Our customers are small glaziers who buy toughened glass in and wait a week for it. We want to offer them a flat glass tempering line: loading table, electric furnace, air quench and unloading table.

1. Volume is 20 lines a year. Works cost is EUR 190,000 at most, without the quench blower.
2. Glass: clear and low-E sheets, 4 to 19 mm thick, 500 mm long up to 1,500 x 3,000 mm. The product must pass EN 12150-1.
3. At least 10 full loads an hour at 6 mm.
4. Roller tops stay within 1 mm of one plane in work, 900 to 1,120 mm above the floor to suit our trolleys.
5. Full sheets slide on without a crane. No hand force exceeds 150 N.
6. Floor space is 17.5 x 2.6 m with everything shut. The floor is flat, without a pit.
7. It ships in 40-foot containers (door 2,340 wide x 2,280 high, 12,030 long inside), without welding on site.
8. Mass is 12.5 t at most, without the blower.
9. Site supplies:
   - 400 V three-phase, fused at 400 A
   - air at 6 bar, G1
   - sulphur dioxide at 0.5 bar
   - quench air, 16 m3/s at 15 kPa, through DN400 flanges (twelve holes on 445)
   - extraction from above, DN200 (six holes on 235)
10. If the mains fail, hot glass leaves the furnace, and nothing hot is damaged in 16 hours unattended.
11. Broken glass can be cleared from the whole furnace through an opening at least 450 mm high. Quench cullet leaves without shovelling.
12. Emergency stops at both ends and along the operator's side. Panels within reach stay below 65 C in a hall at 30 C.

---

**What a load demands**

1. *Heat.* A full 6 mm load weighs 3.0 x 1.5 x 0.006 x 2,500 = 67.5 kg. Warming it by 600 K takes about 40 MJ. I allow 45 s per millimetre, so 270 s, which means 150 kW into the glass. Eighteen coils of 4 ohms at 230 V give 18 x 13.2 = 238 kW, which leaves 88 kW for losses and for warming the convection air (see need 9).
2. *Weight.* The heaviest sheet, 19 mm thick, is about 215 kg, or 2,110 N.

**Fitting the heating time into 17.5 m**

3. *The load shuttles.* Soft glass must keep moving, or it sags between the rollers. Crossing the furnace once, even at 50 mm/s, it would need 270 x 0.05 = 13.5 m of chamber. With tables and quench that overruns the hall. A chamber 4,050 long lets a 3,000 load shuttle 450 each way.
4. *Four conveyors, four drives.* The next load can wait while one heats and one cools. Each conveyor has one gear motor and one 08B chain over all its sprockets. A motor per roller would mean 121 drives, which the cost aim rules out.
5. *Roller spacing.* Furnace and quench rollers stand at 150. The widest gap, between those two, is 175. Three successive gaps there are 475, so a 500 pane always lies on at least three rollers.

**Fitting the furnace through a container door**

6. *Three frames.* One 15 m frame can't ship. Furnace and quench share a frame 11,080 long, 2,156 wide over its ribs and 2,133 high. The table frames bolt up to it through their roller rails.
7. *Thin side walls.* From the middle outward come 800 of clear bed, the chamber wall at 813, 75 of lining, 5 of casing, then bearings at 968 and chain at 1,001. A plain fibre wall of 160 would make the frame 2,326 wide, and 2,414 over the quench flap's handle, for a 2,340 door. I use 50 of fibre board on 25 of microporous board. Roof and floor have room for 250.
8. *Roller height.* The casing's underside is at 470, above lift drive and cables. Casing and lining bring the hearth to 725. Heaters, air pipes and rollers bring the glass to 1,010.

**Rollers that stay straight at 700 C**

9. *Fused silica, 70 in diameter.* A stainless roller face 1,600 long would grow by 18e-6 x 680 x 1,600 = 20 mm. A silica roller 1,890 long grows by under 1 mm. Steel end caps carry the bearings outside the wall, and the idle end can slide by 3.
10. *Convection.* Low-E coatings reflect radiant heat, so eight pipes above and four below blow compressed air through 1 mm jets. The hot pipes are stainless 310.

**Opening the furnace**

11. *The upper shell lifts by 500 on four screws.* A shell hinged along one side and opened by 500 at the other would leave under 250 over half the hearth. Tr30x6 screws have a lead angle of 4 degrees and hold by themselves; pins secure the raised shell. At 280 rpm through 6:1 the lift is 4.7 mm/s, so 107 s.
12. *Doors rise by 100* on air cylinders with pilot checks, so they stay put when the air fails.

**Chilling evenly, and losing the cullet**

13. *Nozzles.* Fifty-four bars with 100 holes of 6 mm give 0.153 m2. At 15 kPa air leaves at 158 m/s; with a flow coefficient of 0.65 that is 15.7 m3/s. The supply gives 16, but the coefficient is a guess, and at 0.67 the nozzles would take more. It has to be measured on a drilled bar before release; if it is too high, the holes must be smaller. The most slanted jets reach 6 mm glass after 35.6 mm, just under six diameters.
14. *An open bay.* Four bins draw out toward the operator, so the near sill is interrupted and no foot stands in the bay. A beam 200 x 60 x 5 carries the near bearing rail over it. This costs stiffness (see need 4).

**Loading 215 kg by hand**

15. *Ball castors* rise between the rollers to 1,075, level with side rollers at 1,074. Two cylinders of 63 lift 2 x 1,870 = 3,740 N, against 2,110 N of glass and about 600 N of frame. A torsion shaft keeps the frame level under an off-centre sheet.

**When the mains fail**

16. A 24 V motor turns the furnace rollers at 30 rpm, or 110 mm/s: 4.3 m into the quench in 39 s. A booster feeds the quench drive from the same battery. Afterwards the empty rollers turn for 10 s in every 5 minutes.

**Making 20 a year**

- Frames: S235 hollow section, sawn, drilled and welded. No tooling.
- Skin, hood and cabinet: DC01 sheet, laser-cut and folded, mostly 2 mm. Press tools would never pay at 20 sets.
- Nozzle bars: 1,080 a year, each 1.6 m long, so an aluminium extrusion die pays. The jets are drilled in a jig.
- Bearing rails: flat bar. Their half seats are cut after welding, so that distortion doesn't reach the rollers.
- Linings: ceramic fibre board, sawn and bored. Firebrick where cullet is scraped out.
- Bought: silica rollers, conveyor rollers, castor strips, motors, jacks, cylinders, chains, bearings, feet, switchgear and controls.

**Order of assembly**

1. Weld and level the main frame; fit lift drive, jacks, and furnace and quench motors.
2. Line the lower shell, fit its heaters and air grid, and lower it in.
3. Lay rollers with their bearings, then insulating shoes and keepers.
4. Set the finished upper shell on its screws and run the jacks to draw it down.
5. Fit lower nozzle bank, quench rollers, then upper bank; fit the chains.
6. Join the table frames; fit their motors, castor frames, roller beds, chains and covers.
7. Fit cabinet and air units, then panels, flap, bins, side rollers and console.

**Check against the brief**

1. Cost: not costed; the parts list must be priced against the EUR 190,000 before release. Shared drives, tool-free sheet work and bought units serve it.
2. Sizes: the bed takes 1,500 x 3,000 with 50 free each side, and 500 panes lie on three rollers. Fragmentation, bending strength and flatness to EN 12150-1, and low-E glass: to be tested. Panes under 800 long are laid on by hand, since they may reach only one castor row.
3. Output: 270 s of heating and about 30 s of transfer give 12 loads an hour; to be tested.
4. Height: met, 1,010 within 900 to 1,120. Flatness: to be tested. I estimate that the quench rails sag by 0.4 at rest and 0.7 at most in work. Setting the end rollers 0.2 high shares this out.
5. Sliding on: castors and side rollers provide for it. Force: missed for small thick panes, which are laid on by hand: one of 780 x 780 x 19 weighs 29 kg, or 280 N. For the rest, to be tested. To slide these panes on too, the castor rows must stand at 196 instead of 392, so that a 500 pane always reaches two, and their balls must come nearer to the side rollers; the cylinders' load has to be summed again. A full bin of 400 kg at 3% rolling resistance needs about 120 N, the quench flap an estimated 80 N. More than half out, the bin would tip off its tracks, which end at the frame: a cart with matching tracks must lock on and take it. Pushing the cart with a full bin has to be tested against the 150 N too.
6. Floor space: met, about 15,750 x 2,360 over handle, stations and the console at any turn, of 17,500 x 2,600.
7. Shipping: met. The main frame of decision 6 is the largest piece, and 2,244 wide over the handle of its quench flap, for a door of 2,340. Its height of 2,133 goes under 2,280, and its length of 11,080 into 12,030. On site the frames are only bolted.
8. Mass: estimated at 11.0 t; to be weighed.
9. Supplies: power met, as 246 kW draws 355 A of the 400. The ports and flanges are as given. Quench air is open (see decision 13). So is compressed air: what the 288 convection jets use, and the heat that it carries off, must be summed at their working pressure and compared with the site's compressor and the 88 kW.
10. Mains failure: missed while a load is still in the quench; the rest is to be tested. 18 Ah at an estimated 0.8 A lasts over 20 hours. A load still cooling in the quench would block the way out, since the unloading drive has no feed from the battery: the booster must feed that drive too, and be sized for both. The exit door has to rise on the air left in the site's receiver. The brief lists none, so the line must carry a small one behind a check valve, for this door alone; its size has to be worked out. It must vent whenever the line's air is dumped, or the door could still move after an emergency stop.
11. Clearing: missed. The shell lifts by 500, but with the hood on, the way in is only 433 high, from the base panels at 1,070 to the hood at 1,503. With the hood panels unscrewed it is 492. On the operator's side the hood's lower edge must rise by 30, which gives 463 and leaves something for errors in welding and folding. In the quench most cullet falls into the bins, but some lands on the lower plenum and in the gaps of 146 to 247 between the bins' tracks and beyond the last one, and must be swept out. Sloping sheets over the gaps must shed it into the bins; their slope has to be tried with broken glass. Over the plenum the 95 free under the rollers allows 13 degrees at most, too flat to shed it, so a long rake must draw it off between the nozzle bars into the bins. It has to go in over the open flap and under the near beam, so its reach must be tried.
12. Stops: met, at the console, two operator-side posts and the unloading end. The longest stretch without one, past quench and unloading table, is 7.6 m. Panel temperature: to be tested. The thin side walls are the risk, so a ventilated skin stands clear of the casing.

One more open point: the coils end at 1,900 from the middle, and a full load reaches 1,950 at each reversal. Its ends pass briefly beyond the coils. Whether they stay too cool has to be measured on heated glass; if they do, the shuttle must shorten to 400 each way, which keeps them within.

**Heavy bins, small panes and stray cullet**

The model that follows still lacks the changes under needs 5, 10 and 11. All of them hold up its release.

design.py (build123d, millimetres) builds the pieces and their assembly, and ends with product, the parts list, where each made piece names the folder of its shop programs. Part 1 of 9:

FILE: design.py
"""Flat glass tempering line for sheets to 1500 x 3000: loading table, furnace, air quench, unloading table.

x runs with the glass from the loading end; the near side (-y) is the operator's.
"""

import math

from build123d import *


# ---- Line
LENGTH = 15580
HALF_WIDTH = 1080
HEIGHT = 2140
PASS_LINE = 1010  # top of all rollers
GLASS = (3000, 1500, 6)  # a full load, in the furnace
HEAVIEST_LOAD, ELEMENT_HEAT = 215, 850  # kg of a full sheet 19 thick; degrees C of the coils in a chamber at 700
SERVICE_LIFT = 500  # of upper shell and upper nozzles
QUENCH_BAR, AIR_BAR, GAS_BAR = 0.15, 6, 0.5
CLEAR = {4: 4.5, 6: 6.6, 8: 9, 10: 11, 12: 13}  # clearance holes by thread
SLOT_PLAY = 4  # screws that stand far apart go through slots

# ---- Frame: hollow sections as (width, height, wall)
SILL = (80, 80, 6)
CROSS = (120, 80, 5)
LEG = (60, 60, 4)
BEAM = (60, 120, 5)
ROOF_BEAM = (*BEAM[:2], 8)  # its lower wall is tapped for the hanging jacks
DEEP_BEAM = (BEAM[0], 200, BEAM[2])  # under the quench's near bearing rail, which spans the whole bay alone
TOP_BEAM = (80, 160, 4)
ARM = (40, 40, 4)
SILL_Y, SILL_Z = 948, 120
DECK = SILL_Z + SILL[1] / 2  # top of sills and cross members
CROSS_HALF = SILL_Y - SILL[0] / 2
LEG_Y = 955
TIE_HALF = LEG_Y - LEG[0] / 2
TABLE_SILL_X = (92, 2245)
UNLOADING_SILL_X = (LENGTH - TABLE_SILL_X[1], LENGTH - TABLE_SILL_X[0])
MAIN_SILL_X = (2250, 13330)
ENTRY_SILL_X = (MAIN_SILL_X[0], 2625)
FURNACE_SILL_X = (3482, 8015)
EXIT_SILL_X = (11890, MAIN_SILL_X[1])
FEET_X = (146, 2110, 2356, 3805, 7450, 7926, 11950, 12985, 13620, 15434)
FOOT_THREAD, FOOT_D = 20, 90
COLUMNS_X = (2565, 7985, 12035, 12435)
ROOF_Z = 2133  # top of the top beams
TOP_BEAM_Y = TIE_HALF + TOP_BEAM[0] / 2
TOP_BEAM_X = (COLUMNS_X[0] - LEG[0] / 2, COLUMNS_X[3] + LEG[0] / 2)
LIFTING_D, LIFTING_X = 42, (2400, 4100, 7350, 12200)  # the main frame hangs from a spreader by four bars through its sills, beside the legs and columns
RIB_T, RIB_WEB, RIB_TOE = 4, 32, 20  # web and toe, either side of the seam
RIB_FOOT, RIB_ANKLE = (105, 155), DECK + 12
PANEL_RIB = [(0, 295), (0, 920), (28, 920), (54, 260), (RIB_FOOT[1], 200), (RIB_FOOT[1], RIB_ANKLE), (RIB_FOOT[0], RIB_ANKLE), (45, 200), (14, 260), (14, 295)]

# ---- Skin: a section runs up the outer face as (inset, height, inside bend radius)
SHEET = 2
SEAM = 3  # gap between two panels
PLINTH = 90
SKIRT = [(PLINTH, 78), (PLINTH, 154, 2), (0, 187, 118)]
TABLE_TOP, SHOULDER_TOP, END_TOP, POST_FOOT = 1020, 1070, 935, 946
CHAMFERED = SKIRT + [(0, 968, 2), (25, TABLE_TOP, 2)]
SHOULDERED = SKIRT + [(0, SHOULDER_TOP, 118)]
END_SEAMS_Y = (-822, 848)
NEAR_CORNER_WIDTH, FAR_CORNER_WIDTH = HALF_WIDTH + END_SEAMS_Y[0], HALF_WIDTH - END_SEAMS_Y[1]
NEAR_CORNER_REACH, FAR_CORNER_REACH = 105, 180
GUARD_LIP = 1029
TABLE_SECTION = CHAMFERED + [(NEAR_CORNER_WIDTH, TABLE_TOP)]
NEAR_CORNER_SECTION = CHAMFERED + [(NEAR_CORNER_REACH, TABLE_TOP)]
FURNACE_SECTION = SHOULDERED + [(160, SHOULDER_TOP)]
GUARD_SECTION = SHOULDERED + [(FAR_CORNER_WIDTH, SHOULDER_TOP, 4), (FAR_CORNER_WIDTH, GUARD_LIP)]
FAR_CORNER_SECTION = SHOULDERED + [(FAR_CORNER_REACH, SHOULDER_TOP)]
END_SECTION = SKIRT + [(0, END_TOP, 2), (45, END_TOP)]
POST_BASE_SECTION = SKIRT + [(0, POST_FOOT - 1)]
HOOD_INSET = HALF_WIDTH - TOP_BEAM_Y - TOP_BEAM[0] / 2
HOOD_CROWN = [(0, ROOF_Z + SHEET, 43), (105, ROOF_Z + SHEET)]
HOOD_SECTION = [(HOOD_INSET, 1503), (HOOD_INSET, 1548, 2), (0, 1575, 68)] + HOOD_CROWN
HOOD_END_SECTION = [(HOOD_INSET, 1213), (HOOD_INSET, 1245, 2), (0, 1272, 68)] + HOOD_CROWN
HOOD_RIB_Z, HOOD_END_RIB_Z = (1650, 2070), (1360, 2070)
ENTRY_POST_X, MIDDLE_POST_X, EXIT_POST_X = (2460, 2625), (7925, 8030), (11945, 12540)
POST_DEPTH, FURNACE_CHEEK, QUENCH_CHEEK = 165, 160, 109
PANEL_PITCH = 1325
HOOD_SEAMS_X = [ENTRY_POST_X[1] + k * PANEL_PITCH for k in range(5)]
HOOD_END_SEAMS_Y = (535, HALF_WIDTH - POST_DEPTH)
LOADING_SEAMS_X = (780, 1630)
UNLOADING_SEAMS_X = (13745, 14950)
FAR_SEAM_X, GUARD_END_X = 5245, 3490
FLAP_SIDE_SCREWS_X = (7980, 11965)
BASE_SCREWS_Z = (320, 610, 900)  # one wide head on the seam holds both panels
HOOD_SCREWS_Z = (1670, 1860, 2050)
HOOD_END_SCREWS_Z = (1380, 1710, 2040)
FAR_BASE_SCREWS_Z, FAR_HOOD_SCREWS_Z = BASE_SCREWS_Z[::2], HOOD_SCREWS_Z[::2]
EAR_D = 13
PLINTH_SCREW_Z = 105
PLINTH_SCREWS_X = [x - 20 for x in (*LOADING_SEAMS_X, ENTRY_POST_X[0], *HOOD_SEAMS_X[1:4], EXIT_POST_X[1], UNLOADING_SEAMS_X[0])]
PLINTH_SCREWS_Y = (END_SEAMS_Y[0] - 20, END_SEAMS_Y[1] + 20)
WINDOW, WINDOW_Z = (265, 150, 35), 617
PANE_T, PANE_LAP = 5, 25  # a smoked pane, on elastic adhesive behind each end window, keeps hands from the castor frame
RECESS_X, RECESS_TOP = (2640, 3480), 740
STEP_X, STEP_T, STEP_TOP, TRAY_T = (2520, 3570), 25, 115, 5
QUENCH_BAY = EXIT_POST_X[0] - MIDDLE_POST_X[1]
ROOF_HALF, ROOF_SCREW_Y = 973, 950  # roof pans
GUARD_Y, GUARD_Z, GUARD_RAIL_Z, GUARD_SCREW_IN = 970, (1112, 1540), 1520, 60
GUARD_PITCH = QUENCH_BAY / 4
GUARD_SCREWS_X = [GUARD_SCREW_IN + k * (QUENCH_BAY - 2 * GUARD_SCREW_IN) / 3 for k in range(4)]
GUARD_SLOTS_Z = [1140 + 26 * k for k in (*range(8), *range(10, 14))]
FLAP_TOP = 992
FLAP_SECTION = [(0, 262), (0, FLAP_TOP, 48), (112, FLAP_TOP)]
FLAP_PITCH = QUENCH_BAY / 3
FLAP_RAIL, FLAP_RAILS_Z = (30, 30, 2), (290, 915)
FLAP_HINGES_X, FLAP_AXIS = (9000, 11110), (-1022, 275)
FLAP_STILE, SPRING_POST_T = (60, 40, 3), 15  # an upright between the rails over each hinge, and behind it the post that it shuts against
FLAP_STILE_Z = (FLAP_RAILS_Z[0] + FLAP_RAIL[1] / 2, FLAP_RAILS_Z[1] - FLAP_RAIL[1] / 2)
# Two gas springs pull the flap shut with 82 N m against 36 of its weight; fully open they bear 266 of 287: 80 N at the handle at most
SPRING_TOP, SPRING_FOOT = (-LEG_Y, 880), (SHEET + FLAP_STILE[0] / 2 - HALF_WIDTH, 470)
SPRING_LONG, SPRING_TUBE, SPRING_ROD_D, SPRING_EYE, SPRING_PIN = math.dist(SPRING_TOP, SPRING_FOOT), (28, 375), 10, (24, 32), (12, 10, 42)
LOUVRE, LOUVRES_Z = (1240, 22, 8), [322 + 33 * k for k in range(17)]
HANDLE_X, HANDLE_BRACKETS_X, HANDLE_D, HANDLE_OUT, HANDLE_Z = (8810, 10830), (9355, 10622), 28, 66, 848
HANDLE_GRIP, TUBE_WALL = 140, 2
INTERLOCK_AT, GUARD_SWITCH_AT, GUARD_SWITCH_HOLES = (11610, -1001), (11490, 1205), (-65, 65)
GUARD_SWITCH_LONG, SENSING_GAP = 110, 4
STATIONS_X, STATION_Z, STATION_SCREWS = (sum(ENTRY_POST_X) / 2, sum(MIDDLE_POST_X) / 2), 1355, 115
END_STATION_AT = (180, 800)  # on the unloading table's end
HATCH, HATCH_AT, HATCH_LAP, HATCH_SCREWS = (640, 190), (3040, 390), 20, (-330, 330)  # before the air units
BLOWER_SOCKET_X, SOCKET_D = 9700, 25  # between the blower inlets

# ---- Air cylinder: ISO 15552, 63 x 100
STROKE, CYLINDER_BODY, CYLINDER_SQUARE, CYLINDER_COLLAR, ROD_SHOULDER, ROD_THREAD = 100, 221, 56.5, 45, 37, 16
ROD_SOCKET = 40  # depth of the push rod's tapped hole
PORT_D, PORT_PITCH, PORT_DEEP, PORT_FACE, PORTS_Z, CHECK_BLOCK = 16.66, 1.337, 12, 37.5, (-18, 18 - CYLINDER_BODY), 24  # ports G3/8
CYLINDER_SCREWS = [(s * CYLINDER_SQUARE / 2, s * CYLINDER_SQUARE / 2) for s in (-1, 1)]

# ---- Tables (the unloading table's places are mirrored)
TABLE_ROLLER_D, TABLE_PITCH, FIRST_ROLLER_X, OPEN_ROLLERS, SLEEVED_ROLLERS = 54, 98, 110, 26, 3
RAIL_HOLES_X = [FIRST_ROLLER_X + k * TABLE_PITCH / 2 for k in range(69)]
TABLE_ROLLERS_X = RAIL_HOLES_X[:2 * OPEN_ROLLERS:2] + RAIL_HOLES_X[2 * OPEN_ROLLERS + 1::3]  # under the hood they have about the furnace's pitch
TABLE_MIDDLE = (TABLE_ROLLERS_X[0] + TABLE_ROLLERS_X[-1]) / 2
TABLE_AXIS = PASS_LINE - TABLE_ROLLER_D / 2
TABLE_RAILS_Y = (-835, 878)  # inner faces
TABLE_RAIL, TABLE_RAIL_HALF, RAIL_BOLT_OUT = (36, 120, 4), 1700, 22
TABLE_BED = TABLE_TOP - SHEET - TABLE_RAIL[1]  # the rails stand here
TABLE_STATIONS_X = (135, 2119)
LEG_HOLE_Z = 120  # the console's cable leaves its leg here
END_CROSS_X = TABLE_SILL_X[0] + CROSS[0] / 2
RAIL_BOLTS_X = [x - TABLE_MIDDLE for x in (*TABLE_STATIONS_X, COLUMNS_X[0], LENGTH - COLUMNS_X[3])]
COVER_T, COVER_SCREWS_X = 3, (-1450, 0, 1450)
COVER_TOP = TABLE_BED + TABLE_RAIL[1] + COVER_T
TABLE_CHAIN_Y = 865
ROLLER_HEX, ROLLER_HOLE = 11, 11.55  # a conveyor roller's sprung hexagon shaft takes a hole of 11.3 to 11.8
SIDE_ROLLER_D, SIDE_ROLLER_AT = 52, (-1020, 1048)
SIDE_LONG, SIDE_SHORT, SIDE_BRACKET = 828, 640, (44, 50, 48)  # the rollers stand 6 above their brackets
LOADING_BRACKETS_X = [140 + x for x in (0, SIDE_LONG, SIDE_LONG + SIDE_SHORT, 2 * SIDE_LONG + SIDE_SHORT)]
UNLOADING_BRACKETS_X = [13340 + x for x in (0, SIDE_LONG, SIDE_LONG + SIDE_SHORT, SIDE_LONG + 2 * SIDE_SHORT)]
SIDE_BEAM_END, BRACKET_BORE, BRACKET_SINK, AXLE_SOCKET = 22, 15, 12, (12.8, 10)
SPINE, SPINE_Y, SPINE_Z, CASTOR_ARM, CASTOR_TOP = (48, 3), 200, 690, (60, 80, 4), 975  # castor frame
CASTOR_ROWS_X = RAIL_HOLES_X[7:56:8]  # panes under 800 long are laid on the rollers by hand
CASTOR_BALLS, BALL_PITCH, BALL_D, BALL_STRIP, CASTOR_STEM = 8, 185, 25, (30, 30, 2), 20
SPINE_X = (TABLE_STATIONS_X[0] - 40, CASTOR_ROWS_X[-1] + 40)
LEVEL_SHAFT_D, FORK_ARM, FORK_T, FORK_RIM, HANGER_T = 40, 130, 12, 16, 20  # a torsion shaft keeps both ends of the frame within 2
LEVEL_AT, FORK_SWING = (-SPINE_Y - FORK_ARM, SPINE_Z + STROKE / 2), math.degrees(math.atan2(STROKE / 2, FORK_ARM))
LEVEL_HALF = (TABLE_STATIONS_X[1] - TABLE_STATIONS_X[0] - LEG[0]) / 2
TABLE_PHOTOCELL = (300, 15)  # along and across its bearer
TABLE_CELL_LONG, ENTRY_CELL_LONG = LEG[1] + 10, ARM[1] + 8  # each barrel goes through its tube
PHOTOCELL_POST, PHOTOCELL_POST_AT, PHOTOCELL_Y, PHOTOCELL_Z = (40, 60, 3), (2570, 892), 435, 1220

# ---- Chain drives: ISO 606 08B
CHAIN_PITCH, CHAIN_HIGH, CHAIN_WIDE, TOOTH_WIDE = 12.7, 11.8, 14, 7.2
TEETH, TABLE_TEETH, IDLER_TEETH = 19, 14, 15
CHAIN_LINKS = {"Table chain": 578, "Furnace chain": 754, "Quench chain": 732}  # the idlers take 575 to 581, 750 to 756 and 731 to 737 links
SPROCKET_LONG, PRESS = 28, 0.03  # interference of a sprocket on its seat
FURNACE_SPROCKET_BORE, QUENCH_SPROCKET_BORE = 19, 38  # the bearings pass freely over these seats
MOTOR_Z, IDLER_Z, IDLER_TAKE_UP = 290, 420, 30
MOTOR_FACE, BRACKET_T = 38, 10  # flange face behind the chain's plane
MOTOR_SHAFT, MOTOR_KEY = 25, 8  # keyed shaft 25
MOTOR_HOLES = [(u * 115 / 2 / math.sqrt(2), v * 115 / 2 / math.sqrt(2)) for u in (-1, 1) for v in (-1, 1)]
FURNACE_DRIVE_X, EMERGENCY_DRIVE_X = 5900, 7730

# ---- Furnace
FURNACE_X, SHELL_HALF, SHELL_Y, CASING_T, SHELL_END_T = 5710, 2150, 893, 5, 5
LINING_HALF, LINING_Y = SHELL_HALF - SHELL_END_T, SHELL_Y - CASING_T
CHAMBER_Y, END_WALL, SLAB, BRICK = 813, 120, 250, 64  # the floor's top course is insulating firebrick
BED_HALF = GLASS[1] / 2 + 50  # of the rollers' faces and both mouths
SIDE_WALL = LINING_Y - CHAMBER_Y  # 50 of fibre on 25 of microporous board, which hold the heat as 160 of fibre would; drawn as one board
SHELL_BOTTOM, LOWER_RIM, UPPER_RIM, SHELL_TOP = 470, 935, 1062, 1523
HEARTH, CEILING = SHELL_BOTTOM + CASING_T + SLAB, SHELL_TOP - CASING_T - SLAB
FURNACE_STATIONS_X = (4000, 5560, 7540)
ROLLER_PITCH = 150
CERAMIC_D, NECK_D, NECK_END = 70, 50, 945
FURNACE_ROLLERS = [k * ROLLER_PITCH for k in range(-14, 15)]
FURNACE_AXIS = PASS_LINE - CERAMIC_D / 2
CAP_D, CAP_DEEP, NECK_ROOM = 60, 45, NECK_D + 0.6  # the soft wall beds in on the necks and seals them: under 2% of the convection air leaves here
ROLLER_FLOAT = 3  # the idle journal slides in its bearing; roller and caps grow by 0.8 at 700 C
FURNACE_BEARING = (20, 47, 14)  # 6204-2Z
FURNACE_RAIL_Y, FURNACE_CHAIN_Y = 968, 1001
RAIL_FACES, RAIL_HIGH, RAIL_END, KEEPER_HIGH, KEEPER_GAP, CHAIN_GUIDE = (-10, 10), 80, 46, 53, 0.5, (30, 8)
KEEPER_TAPPED = 26  # the tap's lead runs out below the screw's end
SEAT_LIP = 3  # locates each bearing's outer ring
FURNACE_KEEPER_SCREWS = [k * ROLLER_PITCH for k in (-12.5, -4.5, 4.5, 12.5)]
HEATER_PITCH, COIL_D, COIL_WIRE, LEAD_OUT_D = 165, 48, 4, 8  # the lead-out rods have four times the wire's section, and stay cool
LEAD_BUSH_D, LEAD_SHOE = 22, (21, 18)  # a steatite tube takes each rod through the lining; its shoe laps the end turn for five wire diameters
COIL_TURNS, COIL_LEAD = 253, 15  # 4 ohms, 13.3 kW at 230 V; three coils in star make a zone
COIL_HALF = math.ceil((COIL_TURNS * COIL_LEAD + COIL_WIRE) / 2)
HEATERS_Y = [k * HEATER_PITCH for k in range(-4, 5)]
LEAD_OUTS_X = (LEAD_OUT_D / 2 - COIL_HALF, COIL_HALF - LEAD_OUT_D / 2)
HEATER_OFF = 67  # from the hearth
HEATER_TUBE, HEATER_TUBE_LONG, COIL_SLOT = (37, 4), 4010, COIL_D + 4  # the tube has 40 to grow between the end walls
RADIATION_PLATE, RADIATION_T, RADIATION_PITCH = (3840, 368, 45), 3, 376  # four troughs side by side, each of which grows 4.5 wider when hot
BEARER, BEARERS_X, HANGER_Y = (50, 107), (-1680, -560, 560, 1680), 445
ROOF_RIB, CARRIER, HANGER_LONG, PROBE_LONG = (60, 40, 4), (80, 30, 3), 330, 410
# An upper element is changed by itself from below, with the shell raised: its two welds are cut, and it is lifted over the hooks' lips, moved outward and lowered.
UPPER_HEATER_OFF, HOOK_LIP, HOOK_SHIFT, HOOK_FLOOR = 108, 12, 65, 30
HOOK_SIDES = [math.copysign(1, y) for y in HEATERS_Y]
UPPER_LEADS_Y = [y - s * COIL_SLOT / 2 for y, s in zip(HEATERS_Y, HOOK_SIDES)]  # each rod comes down beside its coil, where a torch reaches the seam
CARRIER_Z, HOOK_HEAD, HOOK_NECK, HOOK_GROOVE, HANGER_BORE = CEILING - 42, 20, 44, 8, 32
ANCHOR_THREAD, ANCHOR_PLATE, WALL_PLATE_D, ANCHOR_RECESS, ANCHOR_SINK, ANCHOR_PITCH = 8, (70, 3), 50, 52, 12, 720
ROOF_ANCHORS = [((k + 0.5) * ANCHOR_PITCH, y) for k in range(-3, 3) for y in (-290, 290)]  # 280 N each: 6 N/mm2 in the pin, 0.07 under the plate
SIDE_ANCHORS_X, END_ANCHORS_Y = (-1500, 0, 1500), (-400, 400)
WALL_GRIP = SHELL_TOP - CASING_T - UPPER_RIM - ANCHOR_SINK
WALL_ANCHORS = [place for s in (-1, 1) for place in (*[(x, s * (CHAMBER_Y + SIDE_WALL / 2)) for x in SIDE_ANCHORS_X], *[(s * (LINING_HALF - END_WALL / 2), y) for y in END_ANCHORS_Y])]
JET_PIPE_D, JET_BORE, JET_D, JET_PITCH = 20, 15, 1, ROLLER_PITCH
HEADER, HEADER_X, HEADER_HALF, SET_IN = (30, 2.5), 1965, 665, 6  # pipes and riser end this far from the header's axis
PINCH = 20  # length of a tube's end that is pressed flat and welded shut
HOT_GROWTH = 1.012  # of the pipes at 700 C, when their jets stand midway between the rollers
JETS_X = [round(((k + 0.5) * JET_PITCH + HEADER_X) / HOT_GROWTH) - HEADER_X for k in range(-12, 12)]
JET_PIPES_Y = [(k + 0.5) * HEATER_PITCH for k in range(-4, 4)]
LOWER_PIPES_Y = [JET_PIPES_Y[k] for k in (0, 2, 5, 7)]
UPPER_COIL_Z = CEILING - UPPER_HEATER_OFF
HOOK_LEDGE = CARRIER_Z - CARRIER[1] / 2 + CARRIER[2] - UPPER_COIL_Z  # the carrier's lips, over the coils' axes
UPPER_GRID_Z = CARRIER_Z + (CARRIER[1] + JET_PIPE_D) / 2
LOWER_GRID_Z = HEARTH + BEARER[1] + RADIATION_T + JET_PIPE_D / 2
RISER_AT, RISER_D, RISER_OUT, RISER_THREAD = (-HEADER_X, 45), 21.3, 30, (20.96, 14)  # pipe DN15, G1/2
RISER_BORE, PIPE_PITCH = 14.9, 1.814
PROBES_Y, PROBE_HOLE, PROBE_HEAD = (-610, -50, 610), 14, (20, 40)  # a lower probe is drawn straight down beside tray and lift shaft, and is free 20 above the floor
TERMINAL_SCREW_Y, TERMINAL_EAR = 745, 7.5
VENT_X, VENT_D, VENT_OUT = 1000, 100, 25
FLUE_D, FLUE_PORT, DAMPER_HIGH, ACTUATOR_Y = 150, (200, 235), 55, 150  # the site's extraction duct DN200 bolts on the roof, and the flue rises into it
GAS_PIPE_AT, GAS_PIPE_D, GAS_PIPE_WALL, GAS_PIPE_END = (FURNACE_ROLLERS[1], 905), 10, 2.5, SHELL_Y + 25
GAS_PIPE_TIP, GAS_PIPE_BEND, GAS_PIPE_TAIL = -CHAMBER_Y - 25, 24, 70  # the plugged tip slides in the near wall, and grows by 20 of the 48 that it has
CLADDING_Y, CLADDING_Z = 915, (1072, 1560)
CLADDING_SEAMS_X = (2630, 3805, 4835, 5865, 6895, 7925)
CLADDING_RAIL, CLADDING_RAILS_Z = (20, 40, 2), (1110, 1480)
ANGLE, STEADY_LEG, AXIS_OFF = (90, 8), 75, 45  # end beams; screws, posts and door rods stand this far off the shell
LIFT_BEAM_Z, STEADY_BEAM_Z, END_BEAM_HALF = 1330, 860, 905
DOOR_HALF, DOOR_Z, DOOR_HIGH, DOOR_OFF = BED_HALF + 8, 965, 168, (5, 65)
DOOR_BAR, DOOR_ROD_D, DOOR_ROD_Y = (40, 60, 4), 20, 550
DOOR_SLOT = (DOOR_ROD_D + 0.4, DOOR_ROD_D + 6, 8)  # each rod moves out by 1.4 at 150 K
PYROMETER_AT = (76, 250)

# ---- Screw jacks: Tr30x6, worm 6:1
JACK_X, JACK_Y, GUIDE_Y = SHELL_HALF + AXIS_OFF, 875, 827
JACK_BEAM_X = FURNACE_X - FURNACE_SILL_X[0] - CROSS[0] / 2
SCREW_D, SCREW_LEAD, JACK_RATIO = 30, 6, 6
WORM_LONG, COLLAR, COLLAR_PLAY = 68, (42, 15), 0.5  # a collar beside each end jack holds the hexagon shafts endwise
SHAFT_OVER = WORM_LONG / 2 + COLLAR_PLAY + COLLAR[1]
JACK_HIGH, WORM_OFF, WORM_Z, SLEEVE_D, SHAFT_HEX, FOOT_T = 100, 43, 50, 30, 19, 14
JACK_HOLES, HANGING_JACK_HOLES = [(10, -56), (10, 56)], [(-46, 0), (77, 0)]  # a shell jack's inner screw goes into the cross member, its outer one into the sill
BEVEL_HOLES, LIFT_MOTOR_HOLES = [(-25, -62), (25, 62)], [(0, -194), (0, 58)]
NUT_HOLES, NUT_FLANGE, BEVEL_SOCKET, BUSH_LONG = (-29, 29), 12, 35, 30
GUIDE_D, BUSH_D, DOOR_BUSH_D, SCREW_TOP, PIN_D, PIN_PARKED = 30, 38, 32, 1860, 12, 1150
BUSH_FLANGE = 4
BUSH_HEAD = BUSH_LONG - ANGLE[1]  # a guide bush ends flush below, so that the lift beam itself comes down on a safety pin
TOP_PIN_Z = LIFT_BEAM_Z + BUSH_HEAD + SERVICE_LIFT + PIN_D / 2
POST_TOP = TOP_PIN_Z + 20
LIFT_SENSORS_Z = [LIFT_BEAM_Z - ANGLE[1] / 2 + z for z in (0, SERVICE_LIFT)]  # they look at the lift beam's toe
LIFT_SENSOR_AT, SENSOR_STRIP = (COLUMNS_X[1] - 10, 890), (60, 4)

# ---- Quench
QUENCH_X = 10010
QUENCH_TUBE, ROPE_D, ROPE_WIDE, ROPE_PITCH, ROPE_TURNS = (50, 8), 5, 12, 128, 12
QUENCH_ROLLERS = [(k + 0.5) * ROLLER_PITCH for k in range(-14, 14)]
QUENCH_AXIS = PASS_LINE - QUENCH_TUBE[0] / 2 - ROPE_D
QUENCH_BEARING = (40, 68, 15)  # 6008
QUENCH_RAIL_Y, QUENCH_BEAM_Y, QUENCH_CHAIN_Y = 843, 835, -877
QUENCH_BED = QUENCH_AXIS - RAIL_HIGH  # the bearing rails stand here
QUENCH_BEAM_Z = QUENCH_BED - BEAM[1] / 2
QUENCH_KEEPER_SCREWS = [k * ROLLER_PITCH for k in (-12, -4, 4, 12)]
NOZZLES_X = [k * ROLLER_PITCH for k in range(-13, 14)]
NOZZLE_BAR, NOZZLE_NOSE, NOZZLE_HALF, NOZZLE_GAP = (50, 130, 2.5), 30, 800, 25
NOZZLE_D, NOZZLE_PITCH, NOZZLE_ANGLES = 6, 60, (-33, -11, 11, 33)
LOWER_NOSE, UPPER_NOSE = PASS_LINE - NOZZLE_GAP, PASS_LINE + GLASS[2] + NOZZLE_GAP
LOWER_DECK, UPPER_DECK = LOWER_NOSE - NOZZLE_BAR[1], UPPER_NOSE + NOZZLE_BAR[1]
FEED_SLOT, FEED_RADIUS = (38, 360), 8
COMB_T, COMB_SCREWS_X, COMB_SCREW_Z = 5, [QUENCH_ROLLERS[k] for k in (2, 14, 25)], 875
PLENUM_T, PLENUM_BEND, PLENUM_HALF = 8, 12, 1988  # no wall spans over 530: 33 N/mm2 at the seams at the blower's full pressure, good for a million loads of the thinnest glass
WEB_WINDOW, WEB_WINDOWS, WEB_PITCH = (240, 120), 13, 300
LOWER_PLENUM, LOWER_PLENUM_Y, UPPER_PLENUM = (400, 510), 590, (1080, 180)
DUCT_D, DUCT_T, DUCT_FLANGE = 400, 3, (480, 445, 6)  # DN400
INLET_Z, INLET_END, UPPER_DUCT_Y, COLLAR_HIGH = 570, 1075, 310, 50  # one upper duct on each side of the lift shaft, so that their thrust doesn't roll the bank
PRESSURE_TAP_X = -1800
QUENCH_JACK_X = PLENUM_HALF + COMB_T + BEAM[0] / 2
DUCTS_X = (-QUENCH_JACK_X / 2, QUENCH_JACK_X / 2)
DUCT_Z = (UPPER_DECK + UPPER_PLENUM[1], ROOF_Z)
HANGING_Z = ROOF_Z - BEAM[1]  # jacks and motor hang under the roof beams
YOKE_Z, YOKE_HALF, YOKE_SCREWS_Y, QUENCH_GUIDE_Y, QUENCH_SCREW_END = 1306, 700, (-580, 580), 640, 1170
NOZZLE_DOWN = 10  # for the thinnest glass
YOKE_PIN_Z = YOKE_Z - BEAM[1] / 2 - NOZZLE_DOWN - PIN_D / 2
BINS_X, SMALL_BIN_X, BIN_WIDE, SMALL_BIN_WIDE = (8478, 9530, 10582), 11560, 840, 490
BIN_Z, BIN_SLOPE, BIN_RIM, BIN_FRONT = (45, 140, 223), 165, 22, -925
RUNNER, RUNNER_WHEEL, RUNNER_WHEELS = (30, 60, 5), (36, 16), (12, 160)  # a full bin of 400 kg bends its two tracks with 112 N/mm2, and rolls with 120 N
RUNNER_TOP = FLAP_AXIS[1] - LEG[1] / 2

# ---- Cabinet, console, pedal
CABINET, CABINET_AT = (800, 650, 620), (3060, -955, STEP_TOP)
CABINET_PIN, CABINET_PIN_D, CABINET_MOUTH = (388, 11), 6, 28
CABINET_SCREWS = [(-200, 100), (200, 100)]
GRILLE, GRILLE_CUT, GRILLE_X, GRILLES_Z = 148, 124, 192, (138, 448)
LOCK_X, LOCKS_Z, LOCK_D = 80, (45, 540), 16
DOOR_DEEP, LOCK_GRIP, CAM_REACH = 22, CABINET_MOUTH + SHEET, 36  # the cams turn behind the folded edge of the mouth
MOUTH_HALF, MOUTH_Z, RELIEF = 372, (20, 565), 5  # the opening inside the lips
SEAL, SQUEEZE = (14, 6), 0.3  # width and free thickness of the doors' foam
LIP_TIP = SHEET + (1 - SQUEEZE) * SEAL[1]  # behind a door's face
EARTH_TAB_AT = (310, 70)
PLATE_Y, PLATE_T, PLATE_HALF, PLATE_Z = CABINET[1] - 25, 3, 348, (15, 605)  # the inside of the cabinet
PLATE_FOOT, PLATE_SCREWS = 22, [(s * (PLATE_HALF + 12), z) for s in (-1, 1) for z in (50, 570)]
DIN_RAIL, DIN_RAIL_LONG, DIN_RAIL_SCREWS, DIN_RAILS_X, DIN_RAILS_Z = (35, 7.5, 1), 500, (-225, 225), 110, (490, 290, 110)
RELAY_RAIL_AT, RELAYS_Y, RELAYS_X, INVERTER_PITCH = (285, 400), 260, (-100, 0, 100), 78
RAIL_RAISED, RELAY_FAN, BOOSTER_Y = 25, (50, 20), 70  # a raised rail brings the inverters' fins out in front of the ducts, under the roof fan
ROOF_FAN, ROOF_FAN_CUT, ROOF_FAN_AT, SIDE_FILTER_Z = (300, 110), 258, (DIN_RAILS_X, 470), 85
CONTROLS_X, BATTERY, BATTERY_AT = (-222, -161, -17, 117, 175, 228), (181, 154, 158), (28, 120)
BREAKER_AT, CONTACTOR_AT, GEAR_EAR = (-290, 212), (-290, 482), 6
BREAKER, CONTACTOR = (140, 255, 110), (150, 200, 170)
POLES_X, POLE_SEAT, POLE_SCREW, LINK = (-45, 0, 45), 40, 15, (30, 6)  # terminals' height over the plate, and their screws from the case's end
LINK_SPAN = CONTACTOR_AT[1] - CONTACTOR[1] / 2 - BREAKER_AT[1] - BREAKER[1] / 2 + 2 * POLE_SCREW
POLE_POCKET, SHROUD_Z, LUG_SHROUD, OPERATOR = (34, 2 * POLE_SCREW), 76, 50, (90, 110, 36)
EARTH_BAR, EARTH_AT, EARTH_STUD, BOND_CLAMP = (30, 150, POLE_SEAT), (-200, 185), (0, -55), (0, -24)
EARTH_ROWS, EARTH_WAY_PITCH, EARTH_WAYS_Y = (-8, 8), 13, 34  # a row of six clamps for the heaters, and one of twelve for the rest
FRAME_STUD_AT, FRAME_STUD = (-260, 330), (24, 16)  # its boss is welded on the frame, and stands through the cabinet's floor
MAIN_SWITCH, MAIN_SWITCH_AT, MAIN_SWITCH_SCREWS, BOWDEN_D = (100, 100, 24), (3330, 700), (-60, 60), 8  # on the far side
DEVICES = {  # on rails: width, height, depth, poles
    "Inverter": (72, 143, 138, 11), "Controller": (220, 100, 75, 30), "Safety relay": (68, 100, 112, 17), "Temperature limiter": (45, 90, 105, 12), "Standby relay": (36, 85, 80, 6),
    "Power supply": (65, 124, 127, 7), "Branch breaker": (54, 85, 70, 3), "Terminal row": (420, 60, 48, 120), "Solid state relay": (90, 130, 135, 4),
    "Circuit protector": (36, 60, 100, 8), "Booster": (50, 124, 115, 6)}
PROTECTOR_X = 231  # beside the terminal row
TERMINAL_DEPTH, SHOULDER_DEPTH, FIN_PITCH = 0.6, 0.7, 9  # wires enter, and the terminals end, at these parts of a device's depth
WIRE_DUCT, WIRE_DUCT_X, WIRE_DUCTS_Z = (34, 32, 1.5), (-165, 350), (184, 385, 587)
AIR_PANEL, AIR_PANEL_AT = (700, 330, 5), (3030, 928)
AIR_UNITS_X, AIR_UNITS_Z, GAUGE_X = (-200, 60, 260), 170, 52
SERVICE_UNIT, VALVE_ISLAND, FLOWMETER = (190, 90, 90), (170, 110, 70), (40, 200, 45)
ISLAND_SUPPLY_X, VALVES_X, TWIN_PORTS_Z, GAS_COIL, GAS_COIL_AT = -60, (0, 30), (28, 52), (34, 36), (-35, 60)
AIR_PORT, MANIFOLD, OUTLETS_Z = 33.25, 40, (20, 45, 70)  # the service unit's inlet, and the block on its outlet
STRAINER = [(0, 0), *[(4.8 * math.cos(k * math.pi / 3), 4.8 * math.sin(k * math.pi / 3)) for k in range(6)]]  # seven holes in each hose port
CONSOLE, CONSOLE_T, CONSOLE_DECK, CONSOLE_AT, CONSOLE_TURN = (425, 205, 485), 2.5, 6, (TABLE_STATIONS_X[0], LEG_Y, 1175), -75
CONSOLE_NECK_D, NECK_THREAD, NECK_THREAD_LONG, NECK_GUIDE, NECK_BORE = 62, 32, 20, 32.2, 22
NECK_FOOT = TABLE_BED - LEG[1] - 8 - CONSOLE_AT[2]
NECK_LOCK_D, NECK_LOCK_Z = 8.2, TABLE_BED - LEG[1] / 2 - CONSOLE_AT[2]  # a screw through the bearer's side enters the neck and keeps it from turning
SWIVEL_D, SWIVEL_HIGH, SWIVEL_FLANGE = 106, 55, (130, 14)
JOURNAL_D, SWIVEL_SWING, RING_CORD, RING_Z = 40, 45, 3, -42  # heights under the console's floor
SWIVEL_STOP_Z, SWIVEL_STOP_TIP, SWIVEL_SLOT = -25, 13, 10  # the stop screw's tip, off the axis, runs in a slot across the neck
SWIVEL_SEAT, SLOT_FLOOR = SWIVEL_STOP_TIP + 20, SWIVEL_STOP_TIP * math.cos(math.radians(SWIVEL_SWING)) - 4 * math.sin(math.radians(SWIVEL_SWING))
RING_GROOVE = (JOURNAL_D - 1.6 * RING_CORD, 4)
NECK_HOLE, NECK_HOLE_AT = 66, (ENTRY_POST_X[0] - CONSOLE_AT[0], HALF_WIDTH - CONSOLE_AT[1], SHOULDER_TOP + 1)  # in the far loading panel
SCREEN, SCREEN_CUT, SCREEN_Z = (360, 280), (340, 260), 294
BUTTONS_X, BUTTONS_Z, STOP_X, KEY_AT = [-105 + 46 * k for k in range(7)], 100, -160, (-66, 58)
BUTTON_D, BUTTON_HOLE, BUTTON_NOTCH = 22, 22.3, (3.2, 24.1)  # IEC 60947-5-1
LEGEND, STOP_DISC = (30, 44, 2), (60, 0.5)
CONSOLE_HINGES_Z, CONSOLE_HINGE_OFF = [CONSOLE[2] / 2 + 178 * k for k in (-1, 0, 1)], 4
CONSOLE_HANDLE, CONSOLE_HANDLE_AT = (340, 42, 14), (-76, CONSOLE[2] / 2 - 8)
CONSOLE_VENT, CONSOLE_VENT_CUT, CONSOLE_VENT_X = (80, 140, 16), (60, 120), 150
CONSOLE_BACK = CONSOLE[1] / 2 - LIP_TIP  # the door's seal shuts on this
DOOR_RIM, DOOR_LAP = 16, SHEET + 1  # the door's rim goes round the box
CONSOLE_SCREWS, CONSOLE_LOCK_X = [(42 * math.sin(k * math.tau / 3), -42 * math.cos(k * math.tau / 3)) for k in range(3)], -168
DISPLAY, DISPLAY_UP, BEZEL = (290, 190), 12, (330, 230)
MUSHROOM = [(15, 12), (10, 12), (10, 20), (18, 20), (18, 32, 8), (0, 32)]
STATION, STATION_FACE = (96, 205, 50), (62, 165)
SMALL_EAR = 4  # under the M4 screws of stations and switch
PEDAL_AT, TREADLE_AXIS, TREADLE_WIDE, TREADLE_LONG, TREADLE_SWING = (-55, -155), (92, 22), 84, 78, 12

# ---- Cable ways
TRAY, TRAY_X, TRAY_Y, TRAY_Z = (150, 50), (FURNACE_SILL_X[0], COLUMNS_X[2] - 35), 450, RUNNER_TOP
TRAY_LONG = (TRAY_X[1] - TRAY_X[0]) / 2  # each of its two lengths
TRAY_POSTS_X = (TRAY_X[0] + 32, FURNACE_DRIVE_X, EMERGENCY_DRIVE_X)
TABLE_TRAY, TABLE_TRAY_X, TABLE_TRAY_Y = (120, 30), (100, 3540), 250
HEATER_CABLE_D, MAINS_D, GLAND_T, GLAND_NOSE = 21, 25, 14, 22
TIE_HOLE, TIE_BRIDGE, TRAY_PITCH, TRAY_SLOTS = 7, 16, 300, (-0.41, -0.15, 0.15, 0.41)  # places across a tray are parts of its width
MOTOR_LANE, FIELD_LANE, AIR_LANE = -0.28, 0, 0.28
COLUMN_TIES_Z, CROSS_TIES_Y, BRACE_TIES_Y, BEAM_TIES_X = (300, 850, 1150, 1600), (-650, -250, 250, 650), (-700, -200, 200, 700), (8400, 9100, 9800)
BEAM_TIE_DOWN, GAS_TIE_X, ARM_TIE_Y, PANEL_TIES_X = 55, 3600, 600, (100, 180)
SHELL_TRAY_LONG, SHELL_TRAY_Y = 3700, 265
TERMINAL_BAR, HEATER_ENTRIES_Y = (50, 40), (400, 480, 560)
HEATER_GLAND, HEATER_GLAND_Z, SIGNAL_BORE = (250, 40), 190, -50  # a gland plate's size is that of its cut-out
REAR_GLAND, REAR_GLAND_AT, REAR_BORES = (170, 44), (115, 40), ((-55, 31), (55, 31), (0, BOWDEN_D))
MAINS_GLAND, MAINS_GLAND_AT, MAINS_BORES = (180, 36), (BREAKER_AT[0] + 22.5, PLATE_Y - POLE_SEAT - 10), (-67.5, -22.5, 22.5, 67.5)
LOOP_D, LOOP_X, LOOP_Y, LOOP_Z, LOOP_CLAMP = 49, (2930, FURNACE_X - SHELL_HALF - ANGLE[0] - 40), 480, (1780, 1440), (80, 86, 30)
LOOP_PLATE_Y, LOOP_PLATE_HIGH, SHELL_TERMINAL, SHELL_TERMINAL_AT = (80, 525), 135, (110, 240, 70), (240, 1400)

# ---- Roof pans lie between the cross beams
FURNACE_PANS, FURNACE_ROOF_X = 3, (TOP_BEAM_X[0] + TOP_BEAM[0], QUENCH_X - QUENCH_JACK_X - BEAM[0] / 2)
FURNACE_PAN, QUENCH_PAN = (FURNACE_ROOF_X[1] - FURNACE_ROOF_X[0]) / FURNACE_PANS, QUENCH_JACK_X - BEAM[0]
FURNACE_PANS_X = [FURNACE_ROOF_X[0] + (k + 0.5) * FURNACE_PAN for k in range(FURNACE_PANS)]
FURNACE_PAN_VENTS = [(60 * k, y) for k in range(-5, 6) for y in (-200, 200)]
QUENCH_PAN_SCREWS = (-600, 600)
ROOF_SCREWS_X = FURNACE_PANS_X + [QUENCH_X + x + u for x in DUCTS_X for u in QUENCH_PAN_SCREWS]

# ---- Directions and turns
X, Y, Z = Vector(1, 0, 0), Vector(0, 1, 0), Vector(0, 0, 1)
SIDES = (-1, 1)
ON_BASE = (Align.CENTER, Align.CENTER, Align.MIN)
ACROSS, UPRIGHT, HALF_TURN = Rot(0, 0, 90), Rot(0, -90, 0), Rot(0, 0, 180)  # for pieces built along x
DOWN, TO_NEAR, TO_FAR, TO_ENTRY, TO_EXIT = Rot(180, 0, 0), Rot(90, 0, 0), Rot(-90, 0, 0), Rot(0, -90, 0), Rot(0, 90, 0)  # where z points
FLATS_UP = TO_EXIT * ACROSS  # for hexagon shafts along the line


# ======== Sketches and features that many pieces share


def about(size, middle=0):
    return middle - size / 2, middle + size / 2


def row_of(count, pitch, v=0):
    """Places (u, v) that are evenly spaced about u = 0."""
    return [((k - (count - 1) / 2) * pitch, v) for k in range(count)]


def corner_arc(before, corner, after):
    """Start, middle and end of the arc at a corner (u, v, radius); a sharp corner gives its point three times."""
    point, radius = Vector(corner[:2]), corner[2] if len(corner) > 2 else 0
    if not radius:
        return point, point, point
    back, on = (Vector(before[:2]) - point).normalized(), (Vector(after[:2]) - point).normalized()
    half = math.acos(back.dot(on)) / 2
    reach = radius / math.tan(half)
    return point + back * reach, point + (back + on).normalized() * (radius / math.sin(half) - radius), point + on * reach


def outline(corners, plane=Plane.XY):
    """A closed sketch through corners (u, v) or (u, v, radius)."""
    arcs = [corner_arc(corners[k - 1], c, corners[(k + 1) % len(corners)]) for k, c in enumerate(corners)]
    with BuildSketch(plane) as sketch:
        with BuildLine():
            for arc, following in zip(arcs, arcs[1:] + arcs[:1]):
                if arc[0] != arc[2]:
                    ThreePointArc(*arc)
                Line(arc[2], following[0])
        make_face()
    return sketch.sketch


def symmetric(side):
    """A path from its half on the +u side."""
    return [(-corner[0], *corner[1:]) for corner in side[::-1]] + side


def sheet_faces(path, thickness):
    """Both faces of a folded sheet. The metal lies to the right of the path, whose radii are inside radii."""
    ways = [(Vector(b[:2]) - Vector(a[:2])).normalized() for a, b in zip(path, path[1:])]
    face, back = [], []
    for corner, come, go in zip(path, ways[:1] + ways, ways + ways[-1:]):
        inner = Vector(corner[:2]) + (come + go).cross(Z) * (thickness / (1 + come.dot(go)))
        radii = (corner[2], corner[2] + thickness) if len(corner) > 2 else (0, 0)
        turns_right = come.cross(go).Z < 0
        face.append((*corner[:2], radii[turns_right]))
        back.append((inner.X, inner.Y, radii[not turns_right]))
    return face, back


def folded(path, thickness, plane):
    """The section of a folded sheet, as a sketch."""
    face, back = sheet_faces(path, thickness)
    return outline(face + back[::-1], plane)


def fold_along_x(path, thickness, x):
    extrude(folded(path, thickness, Plane.YZ.offset(x[0])), amount=x[1] - x[0], dir=X)


def pan(length, width, deep):
    """A tray on z = 0 with four folded sides."""
    along, across = (symmetric([(side / 2, 0, 2), (side / 2, deep)])[::-1] for side in (length, width))
    fold_along_x(across, SHEET, about(length - 2 * RELIEF))
    extrude(folded(along, SHEET, Plane.XZ), amount=width / 2 - RELIEF, both=True)


def block(x, y, z, mode=Mode.ADD):
    with Locations((min(x), min(y), min(z))):
        Box(abs(x[1] - x[0]), abs(y[1] - y[0]), abs(z[1] - z[0]), align=Align.MIN, mode=mode)


def pocket(x, y, z):
    block(x, y, z, Mode.SUBTRACT)


def boss(d, points, way, length, mode=Mode.ADD):
    if points:
        with Locations(*[Plane(point, z_dir=way).location for point in points]):
            Cylinder(d / 2, length, align=ON_BASE, mode=mode)


def drill(d, points, way, depth):
    boss(d, points, way, depth, Mode.SUBTRACT)


def patterned(sketch, plane, amount, at, mode):
    with BuildPart(mode=Mode.PRIVATE) as feature:
        extrude(sketch, amount=amount)
    with Locations(*[plane.x_dir * u + plane.y_dir * v for u, v in at]):
        add(feature.part, mode=mode)


def pad(size, radius, plane, amount, at=((0, 0),), mode=Mode.ADD):
    """Rounded rectangles, extruded from a plane."""
    with BuildSketch(plane) as sketch:
        RectangleRounded(*size, radius)
    patterned(sketch.sketch, plane, amount, at, mode)


def screw_slots(thread, plane, amount, at, rotation=0):
    with BuildSketch(plane) as sketch:
        SlotCenterToCenter(SLOT_PLAY, CLEAR[thread], rotation=rotation)
    patterned(sketch.sketch, plane, amount, at, Mode.SUBTRACT)


def hexagon(flats, plane, amount, at=((0, 0),), mode=Mode.ADD):
    with BuildSketch(plane) as sketch:
        RegularPolygon(flats / 2, 6, major_radius=False)
    patterned(sketch.sketch, plane, amount, at, mode)


def turn(profile, mode=Mode.ADD):
    """A profile of (r, z), revolved about z."""
    revolve(outline(profile, Plane.XZ), Axis.Z, mode=mode)


def pipe(d, wall, z):
    turn([(d / 2 - wall, z[0]), (d / 2, z[0]), (d / 2, z[1]), (d / 2 - wall, z[1])])


def bar(d, z, edge=1):
    """A round bar with chamfered ends."""
    turn([(0, z[0]), (d / 2 - edge, z[0]), (d / 2, z[0] + edge), (d / 2, z[1] - edge), (d / 2 - edge, z[1]), (0, z[1])])


def hollow_section(section, x):
    """A cold-formed hollow section along x."""
    width, height, wall = section
    with BuildSketch(Plane.YZ.offset(x[0])) as sketch:
        RectangleRounded(width, height, 2 * wall)
        RectangleRounded(width - 2 * wall, height - 2 * wall, wall, mode=Mode.SUBTRACT)
    extrude(sketch.sketch, amount=x[1] - x[0])


def member(section, x):
    with BuildPart() as piece:
        hollow_section(section, x)
    return piece.part


def tie_holes(points, across, way, depth):
    """A pair of holes at each point, for a cable tie."""
    drill(TIE_HOLE, [Vector(point) + across * off for point in points for off in about(TIE_BRIDGE)], way, depth)


def mirrored(part):
    with BuildPart() as piece:
        add(part)
        mirror(about=Plane.YZ, mode=Mode.REPLACE)
    return piece.part


def pitch_radius(teeth):
    return CHAIN_PITCH / 2 / math.sin(math.pi / teeth)


def tip_radius(teeth):
    return pitch_radius(teeth) + 2.5


def toothed_rim(teeth, z=0):
    with BuildSketch(Plane.XY.offset(z)) as rim:
        Circle(tip_radius(teeth))
        with PolarLocations(pitch_radius(teeth) + 1, teeth):
            Circle(5.3, mode=Mode.SUBTRACT)
    extrude(rim.sketch, amount=TOOTH_WIDE / 2, both=True)


# ======== Frame


def sill(span, jacks=0):
    """From its first end: tapped through for the feet, and in the near wall for the plinth screws. jacks: the side of the line whose jacks it carries."""
    (start, end), (u, v) = span, JACK_HOLES[1]
    with BuildPart() as piece:
        hollow_section(SILL, (0, end - start))
        drill(FOOT_THREAD, [(x - start, 0, -SILL[1] / 2) for x in FEET_X if start < x < end], Z, SILL[1])
        drill(LIFTING_D, [(x - start, -SILL[0] / 2, 0) for x in LIFTING_X if start < x < end], Y, SILL[0])
        if jacks:
            drill(10, [(x - start, jacks * (JACK_Y + v - SILL_Y), SILL[1] / 2) for x in about(2 * (JACK_X - u), FURNACE_X)], -Z, SILL[2])
        if span != MAIN_SILL_X:
            drill(6, [(x - start, -SILL[0] / 2, PLINTH_SCREW_Z - SILL_Z) for x in PLINTH_SCREWS_X if start < x < end], Y, SILL[2])
    return piece.part


def make_loading_sill():
    return sill(TABLE_SILL_X)


def make_unloading_sill():
    return sill(UNLOADING_SILL_X)


def make_main_sill():
    return sill(MAIN_SILL_X, 1)


def make_entry_sill():
    return sill(ENTRY_SILL_X)


def make_furnace_sill():
    return sill(FURNACE_SILL_X, -1)


def make_exit_sill():
    return sill(EXIT_SILL_X)


def make_cross_member():
    with BuildPart() as piece:
        hollow_section(CROSS, about(2 * CROSS_HALF))
        tie_holes([(y, 0, CROSS[1] / 2) for y in CROSS_TIES_Y], Y, -Z, CROSS[2])
    return piece.part


def make_end_cross_member():
    off = END_CROSS_X - TABLE_STATIONS_X[0]
    with BuildPart() as piece:
        add(make_cross_member())
        drill(CLEAR[8], [(v, off - u, -CROSS[1] / 2) for u, v in CYLINDER_SCREWS], Z, CROSS[1])
        drill(6, [(y, CROSS[0] / 2, PLINTH_SCREW_Z - SILL_Z) for y in PLINTH_SCREWS_Y], -Y, CROSS[2])
    return piece.part

def make_table_cross_member():
    with BuildPart() as piece:
        hollow_section(CROSS, about(2 * CROSS_HALF))
        drill(CLEAR[8], [(v, -u, -CROSS[1] / 2) for u, v in CYLINDER_SCREWS], Z, CROSS[1])
    return piece.part


def make_jack_cross_member():
    off = JACK_X - JACK_BEAM_X
    holes = [(s * JACK_Y + v, off - u) for s in SIDES for u, v in JACK_HOLES if s * v < 0] + [(v, off - WORM_OFF - u) for u, v in BEVEL_HOLES]
    with BuildPart() as piece:
        hollow_section(CROSS, about(2 * CROSS_HALF))
        drill(10, [(*hole, CROSS[1] / 2) for hole in holes], -Z, CROSS[2])
    return piece.part


def make_drive_cross_member():
    with BuildPart() as piece:
        hollow_section(CROSS, about(2 * CROSS_HALF))
        drill(10, [(v, u, CROSS[1] / 2) for u, v in LIFT_MOTOR_HOLES], -Z, CROSS[2])
    return piece.part


def make_table_leg():
    with BuildPart() as piece:
        hollow_section(LEG, (0, TABLE_BED - LEG[1] - DECK))
        drill(25, [(LEG_HOLE_Z, 0, -LEG[1] / 2)], Z, LEG[1])
    return piece.part


def make_furnace_leg():
    return member(LEG, (0, FURNACE_AXIS - RAIL_HIGH - BEAM[1] - DECK))


def make_column():
    with BuildPart() as piece:
        hollow_section(LEG, (0, ROOF_Z - TOP_BEAM[1] - DECK))
        for way, across in ((Y, Z), (Z, Y)):
            tie_holes([X * (z - DECK) - way * (LEG[0] / 2) for z in COLUMN_TIES_Z], across, way, LEG[0])
    return piece.part


def make_tie():
    with BuildPart() as piece:
        hollow_section(LEG, about(2 * TIE_HALF))
        tie_holes([(y, 0, -LEG[1] / 2) for y in BRACE_TIES_Y], Y, Z, LEG[2])
    return piece.part


def rail_bolt_holes():
    drill(8, [(y + s * RAIL_BOLT_OUT, 0, LEG[1] / 2) for s, y in zip(SIDES, TABLE_RAILS_Y)], -Z, LEG[2])


def make_bed_tie():
    with BuildPart() as piece:
        hollow_section(LEG, about(2 * TIE_HALF))
        rail_bolt_holes()
    return piece.part


def make_table_bearer():
    along, across = TABLE_PHOTOCELL
    with BuildPart() as piece:
        hollow_section(LEG, about(BEAM[0] - 2 * SIDE_ROLLER_AT[0]))
        rail_bolt_holes()
        drill(BUSH_D, [(0, 0, LEG[1] / 2)], -Z, LEG[1])
        drill(12, [(s * along, -s * across, LEG[1] / 2) for s in SIDES], -Z, LEG[1])  # sensor M12
        drill(NECK_THREAD, [(LEG_Y, 0, LEG[1] / 2)], -Z, LEG[1])
        drill(NECK_GUIDE, [(LEG_Y, 0, LEG[1] / 2)], -Z, LEG[2])  # guides the console's neck, which screws into the lower wall
        drill(8, [(LEG_Y, -LEG[0] / 2, 0)], Y, LEG[2])
    return piece.part


def side_beam(brackets):
    with BuildPart() as piece:
        hollow_section(BEAM, (-SIDE_BEAM_END, brackets[-1] - brackets[0] + SIDE_BEAM_END))
        drill(8, [(x - brackets[0], 0, BEAM[1] / 2) for x in brackets], -Z, BEAM[2])
    return piece.part


def make_loading_side_beam():
    return side_beam(LOADING_BRACKETS_X)


def make_unloading_side_beam():
    return side_beam(UNLOADING_BRACKETS_X)


def make_furnace_beam():
    with BuildPart() as piece:
        hollow_section(BEAM, about(2 * SHELL_HALF))
        tie_holes([(GAS_TIE_X - FURNACE_X, -BEAM[0] / 2, BEAM[1] / 4)], Z, Y, BEAM[2])
    return piece.part


def quench_beam(section, length):
    wide, high, _ = section
    with BuildPart() as piece:
        hollow_section(section, about(length))
        drill(8, [(x, -wide / 2, COMB_SCREW_Z - QUENCH_BED + high / 2) for x in COMB_SCREWS_X], Y, wide)
    return piece.part


def make_quench_beam():
    """Lies on the ties, over the inlet ducts. The lower nozzle bank is screwed to it, and the plenum on this side stiffens it."""
    return quench_beam(BEAM, COLUMNS_X[2] - COLUMNS_X[1] + LEG[0])


def make_near_quench_beam():
    """Is welded between the ties."""
    return quench_beam(DEEP_BEAM, COLUMNS_X[2] - COLUMNS_X[1] - LEG[0])


def make_bin_beam():
    return member(BEAM, about(COLUMNS_X[2] - COLUMNS_X[1] - LEG[0]))


def make_guard_rail():
    with BuildPart() as piece:
        hollow_section(ARM, about(COLUMNS_X[2] - COLUMNS_X[1] - LEG[0]))
        drill(6, [(MIDDLE_POST_X[1] + x - QUENCH_X, -ARM[0] / 2, 0) for x in GUARD_SCREWS_X], Y, ARM[0])
    return piece.part


def make_top_beam():
    start, end = TOP_BEAM_X
    with BuildPart() as piece:
        hollow_section(TOP_BEAM, (0, end - start))
        drill(6, [(x - start, s * (TOP_BEAM_Y - ROOF_SCREW_Y), TOP_BEAM[1] / 2) for x in ROOF_SCREWS_X for s in SIDES], -Z, TOP_BEAM[2])
        tie_holes([(x - start, -TOP_BEAM[0] / 2, -BEAM_TIE_DOWN) for x in BEAM_TIES_X], Z, Y, TOP_BEAM[2])
    return piece.part


def make_end_beam():
    return member(TOP_BEAM, about(2 * TIE_HALF))
